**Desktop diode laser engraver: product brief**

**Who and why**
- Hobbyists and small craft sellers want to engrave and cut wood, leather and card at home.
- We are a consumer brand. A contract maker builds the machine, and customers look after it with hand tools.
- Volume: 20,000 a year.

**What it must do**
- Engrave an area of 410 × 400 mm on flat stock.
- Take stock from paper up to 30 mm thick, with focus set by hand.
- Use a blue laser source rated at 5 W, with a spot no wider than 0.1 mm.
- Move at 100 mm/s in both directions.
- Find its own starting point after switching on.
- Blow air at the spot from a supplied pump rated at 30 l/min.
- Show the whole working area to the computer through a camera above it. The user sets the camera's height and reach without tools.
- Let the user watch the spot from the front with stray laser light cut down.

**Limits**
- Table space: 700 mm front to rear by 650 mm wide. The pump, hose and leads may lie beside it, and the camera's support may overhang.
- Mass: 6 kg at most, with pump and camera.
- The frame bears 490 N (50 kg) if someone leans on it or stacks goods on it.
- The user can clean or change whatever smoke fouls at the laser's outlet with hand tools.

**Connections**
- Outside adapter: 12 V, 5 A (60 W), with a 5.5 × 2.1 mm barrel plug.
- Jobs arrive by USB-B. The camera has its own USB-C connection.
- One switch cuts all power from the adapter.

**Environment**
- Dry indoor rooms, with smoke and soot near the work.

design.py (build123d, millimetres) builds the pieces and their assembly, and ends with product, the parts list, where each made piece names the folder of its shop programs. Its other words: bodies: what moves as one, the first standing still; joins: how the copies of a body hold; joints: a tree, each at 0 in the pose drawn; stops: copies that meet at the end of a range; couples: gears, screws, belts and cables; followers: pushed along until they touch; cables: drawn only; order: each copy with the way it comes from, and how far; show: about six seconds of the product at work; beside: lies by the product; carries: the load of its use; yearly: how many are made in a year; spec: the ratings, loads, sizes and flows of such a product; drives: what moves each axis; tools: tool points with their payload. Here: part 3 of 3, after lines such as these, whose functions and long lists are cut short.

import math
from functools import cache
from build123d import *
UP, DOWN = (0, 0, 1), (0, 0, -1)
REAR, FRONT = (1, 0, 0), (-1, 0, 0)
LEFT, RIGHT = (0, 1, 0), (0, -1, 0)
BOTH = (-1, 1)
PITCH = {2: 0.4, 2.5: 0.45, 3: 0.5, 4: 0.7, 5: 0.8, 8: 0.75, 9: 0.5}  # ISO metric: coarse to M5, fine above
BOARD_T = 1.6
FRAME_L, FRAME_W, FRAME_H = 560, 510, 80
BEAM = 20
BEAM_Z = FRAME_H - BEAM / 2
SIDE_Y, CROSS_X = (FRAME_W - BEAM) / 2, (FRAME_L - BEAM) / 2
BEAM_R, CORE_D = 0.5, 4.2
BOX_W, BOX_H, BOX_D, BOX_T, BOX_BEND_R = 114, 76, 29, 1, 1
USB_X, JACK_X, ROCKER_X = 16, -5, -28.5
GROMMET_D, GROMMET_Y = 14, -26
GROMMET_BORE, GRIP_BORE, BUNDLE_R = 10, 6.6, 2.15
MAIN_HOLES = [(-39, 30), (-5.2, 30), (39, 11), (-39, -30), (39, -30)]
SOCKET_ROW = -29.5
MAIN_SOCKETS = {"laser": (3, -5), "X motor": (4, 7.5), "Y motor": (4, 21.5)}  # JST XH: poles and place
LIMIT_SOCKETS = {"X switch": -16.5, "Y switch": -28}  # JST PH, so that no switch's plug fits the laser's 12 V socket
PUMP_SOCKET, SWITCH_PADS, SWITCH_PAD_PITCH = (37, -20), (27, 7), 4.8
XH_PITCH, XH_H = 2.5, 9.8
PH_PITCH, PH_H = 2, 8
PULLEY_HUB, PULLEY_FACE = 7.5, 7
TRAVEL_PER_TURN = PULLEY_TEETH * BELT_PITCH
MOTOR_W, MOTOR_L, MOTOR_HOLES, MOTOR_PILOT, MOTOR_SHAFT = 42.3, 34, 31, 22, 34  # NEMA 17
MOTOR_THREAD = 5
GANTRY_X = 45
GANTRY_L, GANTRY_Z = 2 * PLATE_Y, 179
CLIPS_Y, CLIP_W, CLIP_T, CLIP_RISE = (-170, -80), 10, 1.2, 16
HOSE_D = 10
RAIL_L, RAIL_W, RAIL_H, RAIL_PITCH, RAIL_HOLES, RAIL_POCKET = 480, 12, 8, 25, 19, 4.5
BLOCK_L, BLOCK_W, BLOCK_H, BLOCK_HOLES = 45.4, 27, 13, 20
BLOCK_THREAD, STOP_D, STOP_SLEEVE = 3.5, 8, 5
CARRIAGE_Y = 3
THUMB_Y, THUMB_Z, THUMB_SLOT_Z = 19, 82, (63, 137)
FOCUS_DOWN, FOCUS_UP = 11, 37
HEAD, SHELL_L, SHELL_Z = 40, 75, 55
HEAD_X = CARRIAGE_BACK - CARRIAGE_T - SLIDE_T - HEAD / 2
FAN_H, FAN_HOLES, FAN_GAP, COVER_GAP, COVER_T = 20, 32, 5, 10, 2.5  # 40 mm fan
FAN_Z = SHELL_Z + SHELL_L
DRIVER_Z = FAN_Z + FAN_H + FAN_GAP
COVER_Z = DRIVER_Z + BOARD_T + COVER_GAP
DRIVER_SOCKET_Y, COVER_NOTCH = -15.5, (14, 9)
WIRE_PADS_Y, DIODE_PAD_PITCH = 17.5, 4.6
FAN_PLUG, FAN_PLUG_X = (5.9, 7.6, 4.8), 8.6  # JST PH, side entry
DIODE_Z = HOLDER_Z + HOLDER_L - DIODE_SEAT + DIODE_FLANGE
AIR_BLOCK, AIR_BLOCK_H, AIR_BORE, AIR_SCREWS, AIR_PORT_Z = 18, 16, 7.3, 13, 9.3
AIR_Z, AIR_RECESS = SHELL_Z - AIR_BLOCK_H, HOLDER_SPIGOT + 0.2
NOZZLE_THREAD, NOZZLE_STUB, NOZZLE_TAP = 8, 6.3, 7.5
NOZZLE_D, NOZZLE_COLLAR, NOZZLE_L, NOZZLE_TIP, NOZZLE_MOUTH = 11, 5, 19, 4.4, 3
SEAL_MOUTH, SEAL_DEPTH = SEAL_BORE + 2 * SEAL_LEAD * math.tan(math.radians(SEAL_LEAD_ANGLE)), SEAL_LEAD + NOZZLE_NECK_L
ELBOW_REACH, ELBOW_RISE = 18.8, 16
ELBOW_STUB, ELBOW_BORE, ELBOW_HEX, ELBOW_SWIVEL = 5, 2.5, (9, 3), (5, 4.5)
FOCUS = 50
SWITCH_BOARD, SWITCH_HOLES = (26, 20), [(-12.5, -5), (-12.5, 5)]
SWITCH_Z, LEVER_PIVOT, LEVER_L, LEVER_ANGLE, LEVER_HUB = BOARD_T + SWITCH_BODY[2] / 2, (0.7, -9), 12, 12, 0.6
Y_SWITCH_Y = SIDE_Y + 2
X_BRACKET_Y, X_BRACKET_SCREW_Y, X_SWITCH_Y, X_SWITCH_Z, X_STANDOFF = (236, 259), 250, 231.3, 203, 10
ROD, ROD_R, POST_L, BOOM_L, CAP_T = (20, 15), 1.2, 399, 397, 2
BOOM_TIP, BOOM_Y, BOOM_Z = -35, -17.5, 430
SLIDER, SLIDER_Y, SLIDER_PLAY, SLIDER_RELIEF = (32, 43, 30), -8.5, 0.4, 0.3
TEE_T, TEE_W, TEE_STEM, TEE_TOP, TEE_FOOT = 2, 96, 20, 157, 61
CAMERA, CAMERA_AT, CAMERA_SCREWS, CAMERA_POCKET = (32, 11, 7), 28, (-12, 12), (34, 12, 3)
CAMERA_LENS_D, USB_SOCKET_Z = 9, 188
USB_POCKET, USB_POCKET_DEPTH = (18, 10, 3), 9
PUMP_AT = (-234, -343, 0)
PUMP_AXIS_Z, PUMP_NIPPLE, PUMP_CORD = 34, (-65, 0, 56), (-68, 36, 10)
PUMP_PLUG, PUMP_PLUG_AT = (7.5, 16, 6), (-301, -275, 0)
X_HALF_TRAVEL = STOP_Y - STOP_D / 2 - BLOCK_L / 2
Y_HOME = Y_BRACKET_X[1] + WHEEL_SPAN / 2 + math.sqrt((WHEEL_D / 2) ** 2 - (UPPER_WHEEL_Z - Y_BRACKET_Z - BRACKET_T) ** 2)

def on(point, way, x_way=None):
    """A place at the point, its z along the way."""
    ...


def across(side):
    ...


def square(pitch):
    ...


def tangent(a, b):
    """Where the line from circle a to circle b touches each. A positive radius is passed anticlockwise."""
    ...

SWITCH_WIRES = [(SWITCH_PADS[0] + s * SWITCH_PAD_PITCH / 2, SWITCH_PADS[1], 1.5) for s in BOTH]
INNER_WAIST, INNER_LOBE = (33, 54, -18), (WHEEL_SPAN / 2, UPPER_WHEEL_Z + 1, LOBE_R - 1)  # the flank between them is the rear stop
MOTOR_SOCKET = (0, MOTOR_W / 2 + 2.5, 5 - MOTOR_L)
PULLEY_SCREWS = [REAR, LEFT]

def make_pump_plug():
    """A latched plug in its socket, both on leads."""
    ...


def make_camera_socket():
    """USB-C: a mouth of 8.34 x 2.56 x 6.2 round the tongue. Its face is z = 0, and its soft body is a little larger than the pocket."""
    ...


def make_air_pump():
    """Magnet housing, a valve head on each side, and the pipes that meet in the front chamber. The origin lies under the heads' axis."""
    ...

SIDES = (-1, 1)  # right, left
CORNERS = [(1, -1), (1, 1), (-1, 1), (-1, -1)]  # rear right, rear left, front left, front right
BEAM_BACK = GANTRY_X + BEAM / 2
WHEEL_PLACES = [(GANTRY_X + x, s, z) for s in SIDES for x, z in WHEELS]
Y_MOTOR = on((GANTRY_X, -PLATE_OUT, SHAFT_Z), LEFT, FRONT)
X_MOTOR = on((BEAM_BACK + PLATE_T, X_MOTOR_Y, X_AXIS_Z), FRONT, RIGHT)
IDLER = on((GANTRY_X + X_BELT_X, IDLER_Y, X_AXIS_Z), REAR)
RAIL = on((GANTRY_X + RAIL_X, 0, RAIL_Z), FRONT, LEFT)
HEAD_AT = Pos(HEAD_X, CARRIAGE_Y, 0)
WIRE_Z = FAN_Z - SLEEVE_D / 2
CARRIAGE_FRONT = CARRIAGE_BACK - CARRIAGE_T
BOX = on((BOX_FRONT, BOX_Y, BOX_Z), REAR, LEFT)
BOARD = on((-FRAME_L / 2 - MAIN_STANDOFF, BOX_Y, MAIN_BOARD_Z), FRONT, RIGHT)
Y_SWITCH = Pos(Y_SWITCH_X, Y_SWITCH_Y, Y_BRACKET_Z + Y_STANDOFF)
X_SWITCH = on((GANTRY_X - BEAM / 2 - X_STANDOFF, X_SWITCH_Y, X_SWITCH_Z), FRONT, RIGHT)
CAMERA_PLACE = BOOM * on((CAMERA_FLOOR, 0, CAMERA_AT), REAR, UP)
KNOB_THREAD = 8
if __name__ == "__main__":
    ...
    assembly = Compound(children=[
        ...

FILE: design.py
        on((CROSS_X + ROD[0] / 2, 0, USB_SOCKET_Z), REAR, UP) * make_camera_socket(),  # Camera socket-1
        Pos(PUMP_AT) * make_air_pump(),  # Air pump-1
        Pos(PUMP_PLUG_AT) * make_pump_plug(),  # Pump plug-1
    ])

# ---------------------------------------------------------------- product


def copies(name, *numbers):
    """Copies by their numbers; one number n gives the first n."""
    return [f"{name}-{k}" for k in (range(1, numbers[0] + 1) if len(numbers) == 1 else numbers)]


def thread(male, d, start, end):
    return {"male": male, "d": d, "pitch": PITCH[d], "from": list(start), "to": list(end)}


def spot(place, x=0, y=0, z=0):
    return tuple(round(v, 2) for v in (place * Pos(x, y, z)).position)


def put(names, way=None, travel=30):
    step = {"put": [names] if isinstance(names, str) else names}
    return {**step, "from": list(way), "travel": travel} if way else step


def group(name, steps):
    return {"group": name, "steps": steps}


def headings(points):
    """At each point a path heads from the point before to the one after."""
    return [(Vector(q[:3]) - Vector(p[:3])).normalized() for p, q in zip([points[0], *points], [*points[1:], points[-1]])]


def cable(d, finish, *runs):
    """A lead through runs of (body, points). Three more numbers on a point give its heading."""
    stations = [(body, tuple(p)) for body, points in runs for p in points]
    ways = headings([p for _, p in stations])
    return {"d": d, "finish": finish, "through": [[body, [round(v, 2) for v in p[:3]], [round(v, 3) for v in p[3:] or way]] for (body, p), way in zip(stations, ways)]}


def shifted(points, x=0, y=0, z=0):
    return [(a + x, b + y, c + z, *way) for a, b, c, *way in points]


def bundled(points, place, normal=UP):
    """The path of one of five leads that lie round the same middle."""
    u, v = (BUNDLE_R * f(math.radians(72 * place)) for f in (math.cos, math.sin))
    sides = [(way, way.cross(Vector(normal)).normalized()) for way in headings(points)]
    return [tuple(Vector(p) + side * u + side.cross(way) * v) for p, (way, side) in zip(points, sides)]


BLUE, STEEL, BLACK, WHITE = "#2b4562 anodised aluminium", "stainless steel", "black plastic", "white plastic"
EXTRUSION, SHEET = "aluminium 6063-T6", "aluminium 5052-H32"
MADE = {
    **dict.fromkeys(["Right beam", "Left beam", "Rear beam", "Front beam", "Gantry beam", "Post", "Boom", "Slider", "Focus slide", "Head shell"], (EXTRUSION, BLUE)),
    **dict.fromkeys(["Foot", "Rear left foot", "Box foot", "Right plate", "Left plate", "Inner plate", "Motor bracket", "Idler bracket", "Carriage plate",
                     "Y switch bracket", "X switch bracket", "Tee plate"], (SHEET, BLUE)),
    **dict.fromkeys(["Long spacer", "Short spacer", "Idler post", "Coupling", "Air block", "Nozzle"], ("aluminium 6061-T6", "aluminium")),
    **dict.fromkeys(["Main board", "Driver board"], ("FR4", BLACK)),
    "Box cover": ("steel DC01", "#2b4562 paint"),
    "Belt clamp": (EXTRUSION, "black anodised aluminium"),
    "Clamp bar": (SHEET, "black anodised aluminium"),
    "Wheel": ("acetal (POM)", BLACK),
    "Eccentric": ("stainless steel 303", STEEL),
    "Cross shaft": ("stainless steel 304", STEEL),
    "Diode holder": ("brass C360", "brass"),
    "Shield": ("PC", "#b01818 clear plastic"),
    "Head cover": ("PC", "clear"),
    "Rod cap": ("ABS", "#2b4562 plastic"),
}
# Set screws, and the screws of motors, rail, guide block and gantry ends, go in with thread locker
STANDARD = {
    "Corner screw": "ISO7380 M5x30", "Side screw": "ISO7380 M5x12", "End screw": "ISO7380 M5x8", "Foot screw": "ISO7380 M5x8", "Belt screw": "ISO7380 M5x6",
    "Cover nut": "CLINCH M3", "Cover screw": "ISO7380 M3x6", "Board standoff": "STANDOFF M3x12", "Board screw": "ISO7380 M3x6", "Plate screw": "ISO7380 M4x10",
    "Wheel bearing outer": "BEARING 625", "Wheel bearing inner": "BEARING 625",
    "Wheel bolt": "ISO7380 M5x40", "Wheel nut": "ISO7040 M5", "Idler bolt": "ISO7380 M5x40", "Idler nut": "ISO7040 M5", "Y motor screw": "ISO7380 M3x8",
    "X motor screw": "ISO10642 M3x8", "Set screw": "ISO4026 M3x5", "Coupling screw": "ISO4762 M2.5x8", "Keeper screw": "ISO7380 M4x5", "Bracket screw": "ISO7380 M4x10",
    "Rail screw": "ISO4762 M3x8", "Clip screw": "ISO7380 M4x8", "Block screw": "ISO7380 M3x6", "Clamp screw": "ISO7380 M3x8",
    "Bar screw": "ISO7380 M3x20", "Slide screw": "ISO10642 M3x8", "Focus washer": "ISO7089 M4", "Air block screw": "ISO4762 M2x20",
    "Y bracket screw": "ISO7380 M5x10", "X bracket screw": "ISO7380 M4x12", "Y standoff": "STANDOFF M3x6", "X standoff": "STANDOFF M3x10", "Switch screw": "ISO7380 M3x6",
    "Tee screw": "ISO7380 M4x8", "Post screw": "ISO7380 M4x30", "Post nut": "ISO10511 M4", "Cap screw": "ISO10642 M2.5x8", "Camera screw": "ISO4762 M2x8",
    "Window seal": "ORING 10x1", "Nozzle seal": "ORING 6.8x1", "Wheel washer": "ISO7089 M5", "Idler washer": "ISO7089 M5", "Dowel": "ISO2338 3x8", "Holder screw": "ISO4026 M4x12",
}
SWIVEL = "swivel hose elbow M5, bore 2.5, barb for a 7.5 mm hose"
OPTICS, FLANGED = "beam-shaping lens set for 455 nm, focus 50, in a 9 mm barrel", "flanged ball bearing F685ZZ 5x11x5"
STEPPER, GUIDE = "stepper motor NEMA 17, 1.8 degrees, 1.3 A 0.28 N m, body 34, shaft 5x34 with flat", "linear guide MGN12H, rail 480"
IDLER_UNIT, FAN, ENDSTOP = "GT2 idler 20 teeth on ball bearings, bore 5", "fan 4020 with brushless motor, 12 V 2 W", "limit switch board with lever microswitch"
# Name, finish, material, grams, threads
BOUGHT = {
    "Foot nut": ("T-slot nut M5, 20 series", "zinc steel", "steel", 2, [thread(False, 5, (0, 0, 1), (0, 0, -2.7))]),
    "Belt nut": ("T-slot nut M5, 20 series", "zinc steel", "steel", 2, [thread(False, 5, (0, 0, 1), (0, 0, -2.7))]),
    "Tee nut": ("T-slot nut M4, 20 series", "zinc steel", "steel", 2, [thread(False, 4, (0, 0, 1), (0, 0, -2.7))]),
    "Y belt": ("timing belt GT2 6 mm, open, glass cord", "black rubber", "rubber", 4),
    "Y belt loop": ("timing belt GT2 6 mm, open, glass cord", "black rubber", "rubber", 1),
    "X belt": ("timing belt GT2 6 mm, loop of 1000 mm, glass cord", "black rubber", "rubber", 7),
    "Pulley": ("GT2 pulley 20 teeth, bore 5", "aluminium", "aluminium", 5, [thread(False, 3, (8 * x, 8 * y, PULLEY_HUB / 2), (2.5 * x, 2.5 * y, PULLEY_HUB / 2)) for x, y, _ in PULLEY_SCREWS]),
    "Idler wheel": (IDLER_UNIT, "aluminium", "aluminium", 4),
    "Idler hub": (IDLER_UNIT, "steel", "steel", 2),
    "Shim": ("shim ring DIN 988 5x8x1", "steel", "steel", 0.2),
    "Motor body": (STEPPER, "#3a3a3c paint", "steel", 210, [thread(False, 3, (x, y, 0), (x, y, -MOTOR_THREAD)) for x, y in square(MOTOR_HOLES)]),
    "Motor rotor": (STEPPER, STEEL, "steel", 11),
    "Motor tie screw": (STEPPER, STEEL, "steel", 0.35),
    "Motor plug": ("plug JST PH 6 poles", WHITE, "PA6", 0.4),
    "Rail": (GUIDE, STEEL, "steel", 312),
    "Guide block": (GUIDE, STEEL, "steel", 54, [thread(False, 3, (x, y, BLOCK_H), (x, y, BLOCK_H - BLOCK_THREAD)) for x, y in square(BLOCK_HOLES)]),
    "Stop sleeve": ("steel spacer 3.2x4.5x5", "blackened steel", "steel", 0.3),
    "Stop screw": ("wafer-head socket screw M3x12, head 8", "blackened steel", "steel", 1.7, [thread(True, 3, (0, 0, 0), (0, 0, -12))]),
    "Shaft bearing outer": (FLANGED, STEEL, "steel", 1.6),
    "Shaft bearing inner": (FLANGED, STEEL, "steel", 0.6),
    "Fan spacer": ("nylon spacer 3.2x5.5x5", BLACK, "PA6", 0.1),
    "Cover spacer": ("nylon spacer 3.2x5.5x10", BLACK, "PA6", 0.2),
    "Hose clip": ("P-clip for 10 mm hose", BLACK, "PA6", 1),
    "Focus screw": ("knurled thumb screw M4x8", STEEL, "steel", 3.5, [thread(True, 4, (0, 0, 0), (0, 0, -8))]),
    "Shield screw": ("knurled thumb screw M3x6", STEEL, "steel", 2, [thread(True, 3, (0, 0, 0), (0, 0, -6))]),
    "Knob": ("knurled thumb screw M5x8", STEEL, "steel", 8, [thread(True, 5, (0, 0, 0), (0, 0, -KNOB_THREAD))]),
    "Head screw": ("button head screw M3x45", STEEL, "steel", 2.7, [thread(True, 3, (0, 0, 0), (0, 0, -45))]),
    "Laser diode": ("laser diode 455 nm 5 W, 9 mm can, 4.5 V 3 A", "brass", "brass", 1.5),
    "Lens barrel": (OPTICS, "brass", "brass", 8),
    **dict.fromkeys(["Collimator", "Spreading lens", "Cylinder lens", "Lens"], (OPTICS, "clear", "glass", 0.15)),
    "Window": ("coated glass window 12x1", "clear", "glass", 0.3),
    "Elbow stud": (SWIVEL, "brass", "brass", 3, [thread(True, 5, (0, 0, 0), (0, ELBOW_STUB, 0))]),
    "Elbow": (SWIVEL, "brass", "brass", 5),
    "Fan frame": (FAN, BLACK, "PBT-GF30", 16),
    "Fan rotor": (FAN, BLACK, "PBT-GF30", 10),
    "Limit switch": (ENDSTOP, WHITE, "FR4", 4),
    "Switch lever": (ENDSTOP, STEEL, "steel", 0.1),
    "USB socket": ("USB-B socket, right angle", STEEL, "steel", 3),
    "Power jack": ("barrel jack 5.5x2.1 for boards, 5 A", BLACK, "PBT-GF30", 1.5),
    "Two-pole plug": ("JST XH socket and plug, 2 poles", WHITE, "PA6", 0.4),
    "Three-pole plug": ("JST XH socket and plug, 3 poles", WHITE, "PA6", 0.5),
    "Four-pole plug": ("JST XH socket and plug, 4 poles", WHITE, "PA6", 0.6),
    "Limit plug": ("JST PH socket and plug, 3 poles", WHITE, "PA6", 0.3),
    "Fan plug": ("JST PH socket and plug, 2 poles, side entry", WHITE, "PA6", 0.3),
    "Pump plug": ("latched in-line plug and socket, 2 poles, 3 A", WHITE, "PA6", 0.8),
    "Stepper driver": ("stepper driver module A4988, 2 A", "#1f6b3a plastic", "FR4", 2.5),
    "Heat sink": ("finned heat sink 10x10x10 with heat-conducting tape", "aluminium", "aluminium", 1.4),
    "Rocker switch": ("rocker switch KCD11, one pole, 6 A", "#c0281e plastic", "PA6", 1.5),
    "Elbow seal": ("sealing washer M5, 5x6.8x0.6", "black rubber", "rubber NBR", 0.05),
    "Wire sleeve": ("silicone sleeve 3x4", "black rubber", "silicone", 0.1),
    "Cord grip": ("split strain-relief bush for a 14 mm hole and a 7 mm bundle", "black rubber", "rubber", 0.8),
    "Grommet": ("grommet 10x14x1", "black rubber", "rubber", 0.5),
    "Camera": ("USB camera module 5 MP, 120 degree lens, 5 V 1 W", BLACK, "ABS", 5),
    "Camera socket": ("USB-C socket on a lead, soft overmoulding", BLACK, "TPE", 2),
    "Air pump": ("diaphragm air pump 12 V 15 W, 30 l/min", "#252527 plastic", "ABS", 700),
}
pieces = {name: {"folder": name.lower().replace(" ", "_"), "material": material, "finish": finish} for name, (material, finish) in MADE.items()}
pieces |= {name: {"bought": size, "finish": "black rubber" if "seal" in name else STEEL} for name, size in STANDARD.items()}
pieces |= {name: dict(zip(("bought", "finish", "material", "grams", "threads"), row)) for name, row in BOUGHT.items()}
pieces["Nozzle"]["threads"] = [thread(True, NOZZLE_THREAD, (0, 0, SEAL_DEPTH), (0, 0, NOZZLE_STUB))]
pieces["Air block"]["threads"] = [thread(False, NOZZLE_THREAD, (0, 0, SEAL_DEPTH), (0, 0, NOZZLE_TAP))]

bodies = {
    "frame": ["Rear beam-1"],
    "gantry": [
        "Gantry beam-1", "Right plate-1", "Left plate-1", "Shaft bearing outer-1", "Motor bracket-1", "Idler bracket-1", "Idler hub-1", "Idler bolt-1", "Idler nut-1",
        "Idler post-1", "Idler washer-1", *copies("Dowel", 4), *copies("Wheel washer", 6), *copies("Motor tie screw", 8),
        "X belt-1", "Rail-1", "X switch bracket-1", "X bracket screw-1", "Limit switch-2", *copies("Switch screw", 3, 4),
        *[c for name, n in {
            "Inner plate": 2, "Y belt loop": 2, "Plate screw": 4, "Wheel bearing inner": 12, "Shim": 6, "Long spacer": 4, "Short spacer": 6, "Eccentric": 2, "Wheel bolt": 6, "Wheel nut": 6,
            "Motor body": 2, "Motor plug": 2, "Y motor screw": 4, "X motor screw": 4, "Keeper screw": 2, "Bracket screw": 4, "Rail screw": RAIL_HOLES - 2,
            "Stop sleeve": 2, "Stop screw": 2, "Hose clip": 2, "Clip screw": 2, "X standoff": 2}.items() for c in copies(name, n)],
    ],
    "cross shaft": ["Motor rotor-1", *copies("Pulley", 2), *copies("Set screw", 4), "Coupling-1", *copies("Coupling screw", 2), "Cross shaft-1", "Shaft bearing inner-1"],
    "X pulley": ["Motor rotor-2", "Pulley-3", *copies("Set screw", 5, 6)],
    "idler": ["Idler wheel-1"],
    **{f"wheel {k}": [f"Wheel-{k}", *copies("Wheel bearing outer", 2 * k - 1, 2 * k)] for k in range(1, 7)},
    "carriage": ["Guide block-1", "Carriage plate-1", "Belt clamp-1", "Clamp bar-1", *copies("Block screw", 4), *copies("Clamp screw", 4), *copies("Bar screw", 2)],
    "head": [
        "Focus slide-1", "Head shell-1", "Diode holder-1", "Laser diode-1", "Lens barrel-1", "Lens-1", "Wire sleeve-1", "Air block-1", "Window-1", "Window seal-1", "Nozzle-1", "Nozzle seal-1", "Elbow-1", "Elbow seal-1",
        "Holder screw-1", "Collimator-1", "Spreading lens-1", "Cylinder lens-1", "Elbow stud-1", "Fan plug-1", "Shield-1", "Fan frame-1", "Driver board-1", "Three-pole plug-2", "Head cover-1",
        *[c for name in ("Slide screw", "Focus washer", "Focus screw", "Shield screw") for c in copies(name, 2)],
        *[c for name in ("Air block screw", "Fan spacer", "Cover spacer", "Head screw") for c in copies(name, 4)],
    ],
    "fan": ["Fan rotor-1"],
    "Y lever": ["Switch lever-1"],
    "X lever": ["Switch lever-2"],
    "slider": ["Slider-1", *copies("Knob", 2)],
    "boom": ["Boom-1", "Camera-1", *copies("Camera screw", 2), *copies("Rod cap", 2, 3), *copies("Cap screw", 3, 4, 5, 6)],
}


def joint(name, kind, parent, child, at, axis, **more):
    return {"name": name, "type": kind, "on": parent, "moves": child, "at": list(at), "axis": list(axis), **more}


# Between their stops Y runs 414 and X 403.6. Homing takes 1.8 of each, and leaves the work 410 x 400.
FLANK = tangent(INNER_WAIST, INNER_LOBE)
FLANK_WAY = (FLANK[1] - FLANK[0]).normalized()
Y_END = CROSS_X - BEAM / 2 + BEAM_R - FLANK[0].X - ((FRAME_H - BEAM_R - FLANK[0].Y) * FLANK_WAY.X + BEAM_R) / FLANK_WAY.Y  # the flank meets the rear beam's rounded edge
Y_RANGE = [Y_HOME - GANTRY_X, Y_END - GANTRY_X]
X_RANGE = [-X_HALF_TRAVEL - CARRIAGE_Y, X_HALF_TRAVEL - CARRIAGE_Y]
MAST_RANGE = [TEE_TOP + SLIDER[2] / 2 - BOOM_Z, FRAME_H + POST_L - SLIDER[2] / 2 - BOOM_Z]
BOOM_RANGE = [CROSS_X - BOOM_TIP - BOOM_L, CROSS_X - SLIDER[0] / 2 - BOOM_TIP - CAMERA_AT - CAMERA_LENS_D / 2]
joints = [
    joint("Y", "slide", "frame", "gantry", (GANTRY_X, 0, BEAM_Z), REAR, range=Y_RANGE),
    joint("X", "slide", "gantry", "carriage", spot(RAIL, CARRIAGE_Y), LEFT, range=X_RANGE),
    joint("focus", "slide", "carriage", "head", (CARRIAGE_FRONT, CARRIAGE_Y, THUMB_Z), UP, range=[-FOCUS_DOWN, FOCUS_UP], holds_by=["Focus washer-1", "Carriage plate-1"]),
    joint("cross shaft", "hinge", "gantry", "cross shaft", spot(Y_MOTOR), LEFT),
    joint("X pulley", "hinge", "gantry", "X pulley", spot(X_MOTOR), REAR),
    joint("idler", "hinge", "gantry", "idler", spot(IDLER), REAR),
    *[joint(f"wheel {k}", "hinge", "gantry", f"wheel {k}", (x, s * SIDE_Y, z), LEFT) for k, (x, s, z) in enumerate(WHEEL_PLACES, 1)],
    joint("fan", "hinge", "head", "fan", (HEAD_X, CARRIAGE_Y, FAN_Z), UP),
    joint("Y lever", "hinge", "frame", "Y lever", spot(Y_SWITCH, *LEVER_PIVOT, SWITCH_Z), UP, range=[0, LEVER_ANGLE]),
    joint("X lever", "hinge", "gantry", "X lever", spot(X_SWITCH, *LEVER_PIVOT, SWITCH_Z), FRONT, range=[0, LEVER_ANGLE]),
    # The boom comes down only with the gantry at the front. The caps are flush, so slider and boom slide off the rods' ends.
    joint("camera height", "slide", "frame", "slider", (CROSS_X, 0, BOOM_Z), UP, range=MAST_RANGE, after={"Y": -200}, comes_out=True, holds_by=["Knob-2", "Post-1"]),
    joint("camera reach", "slide", "slider", "boom", (CROSS_X, BOOM_Y, BOOM_Z), REAR, range=BOOM_RANGE, comes_out=True, holds_by=["Knob-1", "Boom-1"]),
]


def wheel_steps(k):
    ring_pair = lambda n: [f"Wheel bearing outer-{n}", f"Wheel bearing inner-{n}"]
    return group(f"wheel {k}", [put(f"Wheel-{k}"), put(ring_pair(2 * k - 1), RIGHT, 10), put(f"Shim-{k}", LEFT, 10), put(ring_pair(2 * k), LEFT, 10)])


def truck_steps(n, side, plate):
    """An end plate with its three wheels and its inner plate."""
    three, inward = (3 * n - 2, 3 * n - 1, 3 * n), across(-side)
    return [
        put(plate), put([*copies("Long spacer", 2 * n - 1, 2 * n), f"Eccentric-{n}"], inward), put(copies("Wheel washer", *three), across(side)), put(copies("Wheel bolt", *three), across(side), 45),
        *[put(f"@wheel {k}", inward) for k in three], put(copies("Short spacer", *three), inward), put(f"Inner plate-{n}", inward), put(copies("Wheel nut", *three), inward, 10),
    ]


def motor(n):
    return [f"Motor body-{n}", f"Motor rotor-{n}", *copies("Motor tie screw", *range(4 * n - 3, 4 * n + 1))]


def pulley_steps(n, way, screw_ways):
    return [put(f"Pulley-{n}", way, 40), *[put(f"Set screw-{2 * n - 1 + k}", w, 10) for k, w in enumerate(screw_ways)]]


def switch_steps(n, axis, way):
    bracket, standoffs = f"{axis} switch bracket-1", copies(f"{axis} standoff", 2)
    return group(f"{axis} switch", [put(bracket), put(standoffs, -Vector(way), 15), put([f"Limit switch-{n}", f"Switch lever-{n}"], way), put(copies("Switch screw", 2 * n - 1, 2 * n), way, 10)])


def foot_steps(n, piece):
    e, s = CORNERS[n - 1]
    return [put(piece, (e, s, 0), 40), put([f"Corner screw-{n}", f"Side screw-{n}"], across(s), 35), put([f"End screw-{n}", f"Foot screw-{n}"], (e, 0, 0), 15)]


ON_MAIN_BOARD = ["USB socket-1", "Power jack-1", "Two-pole plug-1", "Three-pole plug-1", *copies("Limit plug", 2), *copies("Four-pole plug", 2), *copies("Stepper driver", 2)]
order = [
    *[wheel_steps(k) for k in range(1, 7)],
    group("right end", [
        *truck_steps(1, -1, "Right plate-1"), put(motor(1), RIGHT, 40), put(copies("Y motor screw", 4), LEFT, 10),
        *pulley_steps(1, LEFT, (FRONT, UP)), put("Coupling-1", LEFT, 20),
    ]),
    group("left end", [*truck_steps(2, 1, "Left plate-1"), put(["Shaft bearing outer-1", "Shaft bearing inner-1"], LEFT, 10), put(copies("Keeper screw", 2), LEFT, 10)]),
    group("cross shaft", [put("Cross shaft-1"), *pulley_steps(2, LEFT, (FRONT, UP))]),
    group("X drive", [put("Motor bracket-1"), put(motor(2), REAR, 45), put(copies("X motor screw", 4), FRONT, 10), *pulley_steps(3, FRONT, (RIGHT, UP))]),
    group("tensioner", [
        put("Idler bracket-1"), put("Idler washer-1", REAR), put("Idler bolt-1", REAR, 45), put("Idler post-1", FRONT, 40), put(["Idler wheel-1", "Idler hub-1"], FRONT), put("Idler nut-1", FRONT, 10),
    ]),
    group("gantry", [
        put("Gantry beam-1"), put(copies("Dowel", 2), RIGHT, 10), put(copies("Dowel", 3, 4), LEFT, 10),
        put(["Rail-1", "Guide block-1"], FRONT), put([*copies("Rail screw", 8), *copies("Stop sleeve", 2)], FRONT, 12),
        {**put(copies("Rail screw", *range(9, RAIL_HOLES - 1)), FRONT, 12), "aside": {"Guide block-1": [0, -60, 0]}}, put(copies("Stop screw", 2), FRONT, 15),
        put("@X drive", REAR, 50), put("@tensioner", REAR, 50), put(copies("Bracket screw", 4), REAR, 12), {"put": ["X belt-1"], "in_place": "threaded"},
        put("@right end", RIGHT, 60), put(copies("Plate screw", 2), RIGHT, 15), put("@cross shaft", LEFT, 40),
        put("@left end", LEFT, 60), put(copies("Plate screw", 3, 4), LEFT, 15), put(copies("Coupling screw", 2), FRONT, 12),
        put("Carriage plate-1", FRONT), put(copies("Block screw", 4), FRONT, 10),
        put("Belt clamp-1", DOWN, 80), put(copies("Clamp screw", 4), FRONT, 10), put("Clamp bar-1", REAR, 40), put(copies("Bar screw", 2), DOWN, 25),
        put(copies("Hose clip", 2), REAR), put(copies("Clip screw", 2), REAR, 10), put(copies("Motor plug", 2), UP, 10),
    ]),
    group("diode", [put("Diode holder-1"), put("Laser diode-1", UP, 10), put(["Lens barrel-1", "Collimator-1", "Spreading lens-1", "Cylinder lens-1", "Lens-1"], DOWN)]),
    group("air block", [put("Air block-1"), put("Elbow seal-1", RIGHT, 10), put(["Elbow stud-1", "Elbow-1"], RIGHT, 10), put("Window seal-1", UP, 10), put("Window-1", UP, 10)]),
    group("driver", [put("Driver board-1"), put(["Three-pole plug-2", "Fan plug-1"], UP, 10)]),
    group("nozzle", [put("Nozzle-1"), put("Nozzle seal-1", UP, 10)]),
    group("head", [
        put("Head shell-1"), put("@diode", DOWN, 45), put("Holder screw-1", REAR, 15), put("Wire sleeve-1", UP, 10),
        put("@air block", DOWN), put(copies("Air block screw", 4), DOWN, 25), put("@nozzle", DOWN, 10),
        put(["Fan frame-1", "Fan rotor-1"], UP), put(copies("Fan spacer", 4), UP), put("@driver", UP), put(copies("Cover spacer", 4), UP), put("Head cover-1", UP),
        put(copies("Head screw", 4), UP, 50), put("Focus slide-1", REAR), put(copies("Slide screw", 2), REAR, 10),
        put("Shield-1", FRONT, 40), put("Shield screw-1", RIGHT, 10), put("Shield screw-2", LEFT, 10),
    ]),
    group("main board", [put("Main board-1"), put(ON_MAIN_BOARD, FRONT, 15), put(copies("Heat sink", 2), FRONT, 15)]),
    group("cover", [
        put("Box cover-1"), *[{"put": copies("Cover nut", n, n + 1), "path": [[-4, 0, 0], [0, -s * 15, 0], [20, 0, 0]]} for n, s in zip((1, 3), SIDES)],
        put("Grommet-1", LEFT, 10), put("Rocker switch-1", UP, 20),
    ]),
    group("control box", [
        put("Box foot-1"), put(copies("Board standoff", len(MAIN_HOLES)), REAR, 15), put("@main board", FRONT), put(copies("Board screw", len(MAIN_HOLES)), FRONT, 10),
        # The leads go in through the open cover's holes and are plugged. Then it is shut, and the split grip is pushed in round them.
        put("@cover", FRONT, 40), put(copies("Cover screw", 4), REAR, 10), put("Cord grip-1", RIGHT, 10),
    ]),
    switch_steps(1, "Y", UP),
    switch_steps(2, "X", FRONT),
    group("boom", [
        put("Boom-1"), put("Camera-1", DOWN, 15), put(copies("Camera screw", 2), DOWN, 10),
        put("Rod cap-2", REAR, 10), put(copies("Cap screw", 3, 4), REAR, 10), put("Rod cap-3", FRONT, 10), put(copies("Cap screw", 5, 6), FRONT, 10),
    ]),
    group("post", [put("Post-1"), put("Camera socket-1", REAR, 15), put("Rod cap-1", UP, 10), put(copies("Cap screw", 2), UP, 10)]),
    group("front beam", [put("Front beam-1"), put("Foot nut-4", RIGHT, 130), put("Foot nut-3", LEFT)]),
    put("Rear beam-1"), put(copies("Tee nut", 1, 3), RIGHT, 210), put(copies("Tee nut", 2, 4), LEFT, 210), put("Foot nut-1", RIGHT), put("Foot nut-2", LEFT),
    put("Right beam-1", RIGHT), put("Left beam-1", LEFT), put(copies("Belt nut", 2), REAR, 20),
    *foot_steps(1, "Foot-1"), *foot_steps(2, "Rear left foot-1"),
    put("@gantry", FRONT, 380), put(copies("Belt nut", 3, 4), FRONT, 20), put("@front beam", FRONT),

    *foot_steps(3, "Foot-2"), *foot_steps(4, "@control box"),
    *[{"put": [f"Y belt-{n}", f"Y belt loop-{n}"], "in_place": "threaded"} for n in (1, 2)], put(copies("Belt screw", 4), UP, 10),
    put("@head", FRONT), put(copies("Focus washer", 2), REAR, 10), put(copies("Focus screw", 2), REAR, 12),
    put("@Y switch", UP), put("Y bracket screw-1", RIGHT, 12), put("@X switch", UP), put("X bracket screw-1", UP, 10),
    put("Tee plate-1", FRONT), put(copies("Tee screw", 2), FRONT, 10), put("@post", REAR), put("Tee plate-2", REAR), put([*copies("Tee screw", 3, 4), *copies("Post screw", 2)], REAR),
    put(copies("Post nut", 2), FRONT, 10),
    put("Slider-1", UP, 80), put("Knob-2", LEFT, 12), put("@boom", FRONT, 120), put("Knob-1", RIGHT, 12),
    put("Air pump-1", UP, 80), put("Pump plug-1", FRONT, 40),
]

HOSE_X, HOSE_Z = BEAM_BACK + CLIP_T + HOSE_D / 2, GANTRY_Z + CLIP_RISE
ELBOW_Y = CARRIAGE_Y - AIR_BLOCK / 2 - ELBOW_REACH
NIPPLE = Pos(PUMP_AT) * Pos(PUMP_NIPPLE)
HOSE_FROM_PUMP = [spot(NIPPLE, z=-6), spot(NIPPLE, z=1), (-279, -343, 76), (-246, -343, 83), (-206, -343, 82), (-169, -343, 63), (-128, -348, 37), (-82, -349, 11)]
HOSE_RISE = [(20, -344, 15), (52, -335, 46), (63, -321, 92), (64, -307, 141)]
HOSE_ON_GANTRY = [(HOSE_X + 5, -287, 179), (HOSE_X + 5, -254, 195), (HOSE_X + 2, -215, HOSE_Z), *[(HOSE_X, y, HOSE_Z, *LEFT) for y in CLIPS_Y]]
HOSE_LOOP = [(52, 97, 198, -0.45, 0.9, 0), (27, 109, 199), (6, 90, 199), (-1, 48, 196)]
HOSE_ON_HEAD = [(HEAD_X, 12, 187), (HEAD_X, -17, 177), (HEAD_X, ELBOW_Y - 2, 140), (HEAD_X, ELBOW_Y, 90), (HEAD_X, ELBOW_Y, AIR_Z + AIR_PORT_Z + ELBOW_RISE - 8)]
LEAD = "black rubber"
PLUG_TOP, LIMIT_PLUG_TOP = BOARD_T + XH_H + 1, BOARD_T + PH_H + 1


GRIP_X, GRIP_Y, GRIP_Z = spot(BOX, -BOX_W / 2, GROMMET_Y, BOX_D / 2)
THROUGH_GRIP = [(GRIP_X, GRIP_Y + y, GRIP_Z) for y in (8, 3, -4)]
# A loop before the main board lets the cover stand 80 off while the leads are plugged or pulled
BOX_LOOP = [spot(BOARD, x, y, 14.3) for x, y in ((-24, -28), (-36, -19), (-35, -5), (-23, -1), (-14, -10), (-9, -19), (2, -22), (18, -23), (30, -27))]
# The bight beside the pump is the slack for the whole Y travel.
LOOM_ON_TABLE = [(-301, -254, 13), (-314, -259, 6), (-330, -259, 4), (-342, -270, 4), (-330, -281, 6), (-301, -279, 12), (-262, -281, 4), (-194, -298, 4), (-136, -326, 4), (-76, -339, 4)]
LOOM_RISE = [(16, -335, 13), (46, -326, 44), (55, -313, 92), (55, -306, 141)]


def out_of_box(x, y, place, top=PLUG_TOP):
    """A lead's way from its plug on the main board round the loop."""
    return [spot(BOARD, x, y, top), spot(BOARD, x - 6, SOCKET_ROW - 1, PLUG_TOP + 2.5), *bundled(BOX_LOOP[x < -15:], place, FRONT)]


def loom(socket, place):
    """A lead's way from its plug through the cord grip, over the table and up beside the hose."""
    way = bundled([*THROUGH_GRIP, *LOOM_ON_TABLE, *LOOM_RISE], place)
    x, top = (LIMIT_SOCKETS[socket], LIMIT_PLUG_TOP) if socket in LIMIT_SOCKETS else (MAIN_SOCKETS[socket][1], PLUG_TOP)
    return ("frame", [*out_of_box(x, SOCKET_ROW, place, top), *way[:-len(LOOM_RISE)]]), ("gantry", way[-len(LOOM_RISE):])


def switch_wire(side, pad):
    """Long enough for the cover to be lifted off and unplugged."""
    x, z = side * 3.5 - ROCKER_X, BOARD_T + 8 + 2 * side
    way = [(*pad[:2], BOARD_T + 0.5), (pad[0] - 2, pad[1] - 2, z - 1), (14, 0, z), (4, 2, z), (1, 10, z), (8, 16, z), (x - 6, 15.5, z), (x, 20, 8)]
    return cable(2, "red plastic", ("frame", [spot(BOARD, *p) for p in way]))


def diode_wire(side):
    x, top = side * 0.65, WIRE_Z
    way = [(side * DIODE_PAD_PITCH / 2, WIRE_PADS_Y, DRIVER_Z - 0.5), (2 * x, 21.5, FAN_Z + FAN_H + 1.5), (x, 23, FAN_Z + FAN_H - 5), (x, 24, FAN_Z + 3), (x, 19, top), (x, 5, top), (x, side * 1.3, top - 6), (0, side * 1.3, DIODE_Z + 6)]
    return cable(1.2, "blue plastic" if side < 0 else WHITE, ("head", [spot(HEAD_AT, *p) for p in way]))


def fan_wire(side):
    x = 6 + side * 0.55
    way = [(FAN_PLUG_X + side, HEAD / 2 + 2, DRIVER_Z + BOARD_T + FAN_PLUG[2] / 2), (x + 2.5, 25.5, DRIVER_Z), (x + 1, 22.5, FAN_Z + FAN_H - 2), (x, 21.5, FAN_Z + 8), (x, 19.5, FAN_Z + 3)]
    return cable(1, LEAD if side < 0 else "red plastic", ("head", [spot(HEAD_AT, *p) for p in way]))


# The leads run in the slots of the beams, and beside the hose, to which cable ties bind them
# 12 V 5 A: an outside adapter, power jack, fuse, rocker switch. The switch is the stop, and cuts all that follows.
#   Y motor, X motor, 1.3 A a phase: an A4988 each on the main board, four-core leads. Each chip loses 2 W, and runs at about 90 C under its heat sink.
#   Laser head, 1.5 A: three-core lead (12 V, ground, PWM) to the driver board, which feeds the diode (4.5 V, 2.94 A within 4%) and the fan (0.15 A, on a plug).
#     The diode's converter starts at 9 V and stops at 8.3, so that a sinking supply cannot light the beam.
#   Air pump, 1.25 A: a transistor on the main board, two-core cord with a plug outside the box.
# 5 V 0.5 A from the step-down converter, and 3.3 V 0.3 A from that: controller, USB bridge, drivers' logic, both limit switches (three-core leads).
# 5 V 0.2 A from the computer: the camera, through the socket in the post.
cables = [
    cable(HOSE_D, "#2b4562 plastic", ("frame", HOSE_FROM_PUMP), ("gantry", HOSE_RISE + HOSE_ON_GANTRY), ("carriage", HOSE_LOOP), ("head", HOSE_ON_HEAD)),
    cable(2.4, LEAD, *loom("Y motor", 3), ("gantry", [(52, -305, 162), (47, -298, 168), spot(Y_MOTOR, 0, MOTOR_SOCKET[1] + 10, MOTOR_SOCKET[2]), spot(Y_MOTOR, 0, MOTOR_SOCKET[1] + 4, MOTOR_SOCKET[2])])),
    cable(2.4, LEAD, *loom("X motor", 4), ("gantry", [(53, -296, 166), (62, -276, 194), (86, -246, 198), spot(X_MOTOR, 0, MOTOR_SOCKET[1] + 11, MOTOR_SOCKET[2]), spot(X_MOTOR, 0, MOTOR_SOCKET[1] + 4, MOTOR_SOCKET[2])])),
    cable(2.4, LEAD, *loom("laser", 1), ("gantry", [(60, -292, 162), *shifted(HOSE_ON_GANTRY[1:], x=5.5, z=-6)]), ("carriage", shifted(HOSE_LOOP, z=6.5)),
          ("head", [(HEAD_X + 7, 12, 190), (HEAD_X + 5, -8, 182), spot(HEAD_AT, 2, DRIVER_SOCKET_Y, COVER_Z + 6), spot(HEAD_AT, 2, DRIVER_SOCKET_Y, DRIVER_Z + PLUG_TOP - 1)])),
    cable(2, LEAD, *loom("X switch", 0),
          ("gantry", [(58, -290, 162), *shifted(HOSE_ON_GANTRY[1:], x=3, z=-9), (57, 0, 187), (56.5, 200, 190), (54, 250, 195), (42, 268, 202), (24, 266, X_SWITCH_Z), spot(X_SWITCH, -SWITCH_BOARD[0], 0, SWITCH_Z)])),
    cable(2, LEAD, ("frame", [spot(BOARD, LIMIT_SOCKETS["Y switch"], SOCKET_ROW, LIMIT_PLUG_TOP), (-303, -142, 15), (-297, -130, 16), (-296.5, -121, 16), (-290, -100, 35), (-284, -85, 64), (-277, -60, BEAM_Z),
                              *[(-277, y, BEAM_Z) for y in (-30, 140, 170)], (-284, 195, 74), (-282, 225, 88), (-272, Y_SWITCH_Y - 2, 92), spot(Y_SWITCH, -SWITCH_BOARD[0], 0, SWITCH_Z)])),
    cable(2.6, LEAD, ("frame", [*out_of_box(*PUMP_SOCKET, 2), *bundled(THROUGH_GRIP, 2), (-296, -256, 8), (*spot(Pos(PUMP_PLUG_AT), 0, PUMP_PLUG[1] / 2, 3), *RIGHT)])),
    cable(2.6, LEAD, ("frame", [(*spot(Pos(PUMP_PLUG_AT), 0, -PUMP_PLUG[1] / 2, 3), *RIGHT), (*spot(Pos(PUMP_AT) * Pos(PUMP_CORD), y=5), *RIGHT)])),
    *[switch_wire(s, pad) for s, pad in zip(BOTH, SWITCH_WIRES)],
    *[diode_wire(s) for s in BOTH],
    *[fan_wire(s) for s in BOTH],
    # The camera's lead lies loose in the rods' slots, and is peeled out of them as far as a setting needs.
    cable(2.4, LEAD, ("boom", [spot(CAMERA_PLACE, CAMERA[0] / 2, 0, 4), *[(x, BOOM_Y, BOOM_Z - 7) for x in (60, 190, 212)], (230, BOOM_Y, BOOM_Z - 16)]),
          ("frame", [(CROSS_X + x, y, z) for x, y, z in ((-24, -3, 399), (-13, 11, 384), (5, 12, 366), (14, 5, 350), (13, 0, 334), (7, 0, 305), (7, 0, 275), (7, 0, USB_SOCKET_Z + USB_POCKET[0] / 2))])),
]

product = {
    "name": "Diode laser engraver, 410 x 400 mm, with air assist and camera mast",
    "yearly": 20000,
    "pieces": pieces,
    "bodies": bodies,
    "joins": [
        *[[f"Wheel bearing outer-{n}", f"Wheel-{(n + 1) // 2}", "press"] for n in range(1, 13)],
        ["Shaft bearing outer-1", "Left plate-1", "press"],
        ["Laser diode-1", "Diode holder-1", "press"],
        ["Lens barrel-1", "Diode holder-1", "glue"],  # slid, turned and centred with the diode lit, then bonded
        ["Coupling-1", "Motor rotor-1", "clamp"], ["Coupling-1", "Cross shaft-1", "clamp"],
        *[[c, "Box cover-1", "press"] for c in copies("Cover nut", 4)],
        *[[c, "Box foot-1", "press"] for c in copies("Board standoff", len(MAIN_HOLES))],
        *[[c, f"{axis} switch bracket-1", "press"] for axis in "XY" for c in copies(f"{axis} standoff", 2)],
        *[[f"Motor plug-{n}", f"Motor body-{n}", "press"] for n in (1, 2)],  # a friction lock that a hand undoes
        *[[c, "Main board-1", "solder"] for c in ON_MAIN_BOARD],
        *[[c, "Driver board-1", "solder"] for c in ("Three-pole plug-2", "Fan plug-1")],
        *[[f"Heat sink-{n}", f"Stepper driver-{n}", "glue"] for n in (1, 2)],
        *[[c, "Gantry beam-1", "press"] for c in copies("Dowel", 4)],
        ["Rocker switch-1", "Box cover-1", "snap"],
        ["Camera socket-1", "Post-1", "press"],
    ],
    "joints": joints,
    "stops": [
        {"joint": "Y", "at": Y_RANGE[0], "between": ["Wheel-4", "Y switch bracket-1"]},
        {"joint": "Y", "at": Y_RANGE[1], "between": ["Inner plate-1", "Rear beam-1"]},
        *[{"joint": "X", "at": at, "between": ["Guide block-1", f"Stop screw-{n}"]} for n, at in enumerate(X_RANGE, 1)],
        *[{"joint": "focus", "at": at, "between": ["Focus slide-1", "Carriage plate-1"]} for at in (-FOCUS_DOWN, FOCUS_UP)],
        {"joint": "camera height", "at": MAST_RANGE[0], "between": ["Slider-1", "Tee plate-2"]},
        {"joint": "camera reach", "at": BOOM_RANGE[1], "between": ["Camera-1", "Slider-1"]},
    ],
    "couples": [
        {"follows": "cross shaft", "drive": "Y", "ratio": -360 / TRAVEL_PER_TURN, "between": ["Pulley-1", "Y belt-1"], "belt": "Y belt loop-1"},
        {"follows": "X pulley", "drive": "X", "ratio": 360 / TRAVEL_PER_TURN, "between": ["Pulley-3", "Belt clamp-1"], "belt": "X belt-1"},
        {"follows": "idler", "drive": "X pulley", "between": ["Idler wheel-1", "Pulley-3"], "belt": "X belt-1"},
        *[{"follows": f"wheel {k}", "drive": "Y", "between": [f"Wheel-{k}", "Right beam-1" if k < 4 else "Left beam-1"], "friction": True} for k in range(1, 7)],
    ],
    "followers": [
        {"joint": "Y lever", "between": ["Switch lever-1", "Wheel-4"], "toward": -1},
        {"joint": "X lever", "between": ["Switch lever-2", "Carriage plate-1"], "toward": -1},
    ],
    # 0.28 N m of holding torque on a pitch radius of 6.37 mm gives 44 N, and two thirds of that at speed.
    # Speeding the gantry up at 1 m/s2 takes 2.3 N.
    "drives": [
        *[{"joint": name, "by": [f"Motor body-{n}", f"Motor rotor-{n}"], "rated": 29, "peak": 44, "speed": 100} for n, name in enumerate("YX", 1)],
        {"joint": "fan", "by": ["Fan frame-1", "Fan rotor-1"], "rated": 0.001, "peak": 0.002, "speed": 48000},
    ],
    "tools": [{"on": "Nozzle-1", "at": [HEAD_X, CARRIAGE_Y, SHELL_Z - FOCUS], "payload_kg": 0}],
    "cables": cables,
    "order": order,
    "beside": ["Air pump-1", "Pump plug-1"],  # they lie on the table, joined by hose and cord
    "carries": [{"on": ["Right beam-1", "Left beam-1", "Front beam-1", "Rear beam-1"], "newtons": 490}],
    "show": [
        {"move": {"Y": Y_RANGE[0] + 0.3, "X": 110}, "seconds": 1.2},
        {"move": {"Y": -225, "focus": -5}, "seconds": 0.4},
        {"light": True, "seconds": 0.2},
        {"move": {"X": -175, "fan": 1440}, "seconds": 1.1, "steady": True},
        {"move": {"Y": 170, "fan": 2880}, "seconds": 1.1, "steady": True},
        {"move": {"X": 110, "fan": 4320}, "seconds": 1.1, "steady": True},
        {"move": {"Y": -60, "X": -60, "fan": 5760}, "seconds": 0.9, "steady": True},
        {"move": {"Y": 0, "X": 0, "focus": 0}, "seconds": 0.6},
    ],
    "spec": {
        "grams": 5400, "volts": 12, "watts": 60,
        "flows": [{"of": "air", "bar": 0.3, "in": [HEAD_X, ELBOW_Y, AIR_Z + AIR_PORT_Z + ELBOW_RISE - 1], "out": [HEAD_X, CARRIAGE_Y, AIR_Z - NOZZLE_L + 1], "bore": 2.3}],
    },
}
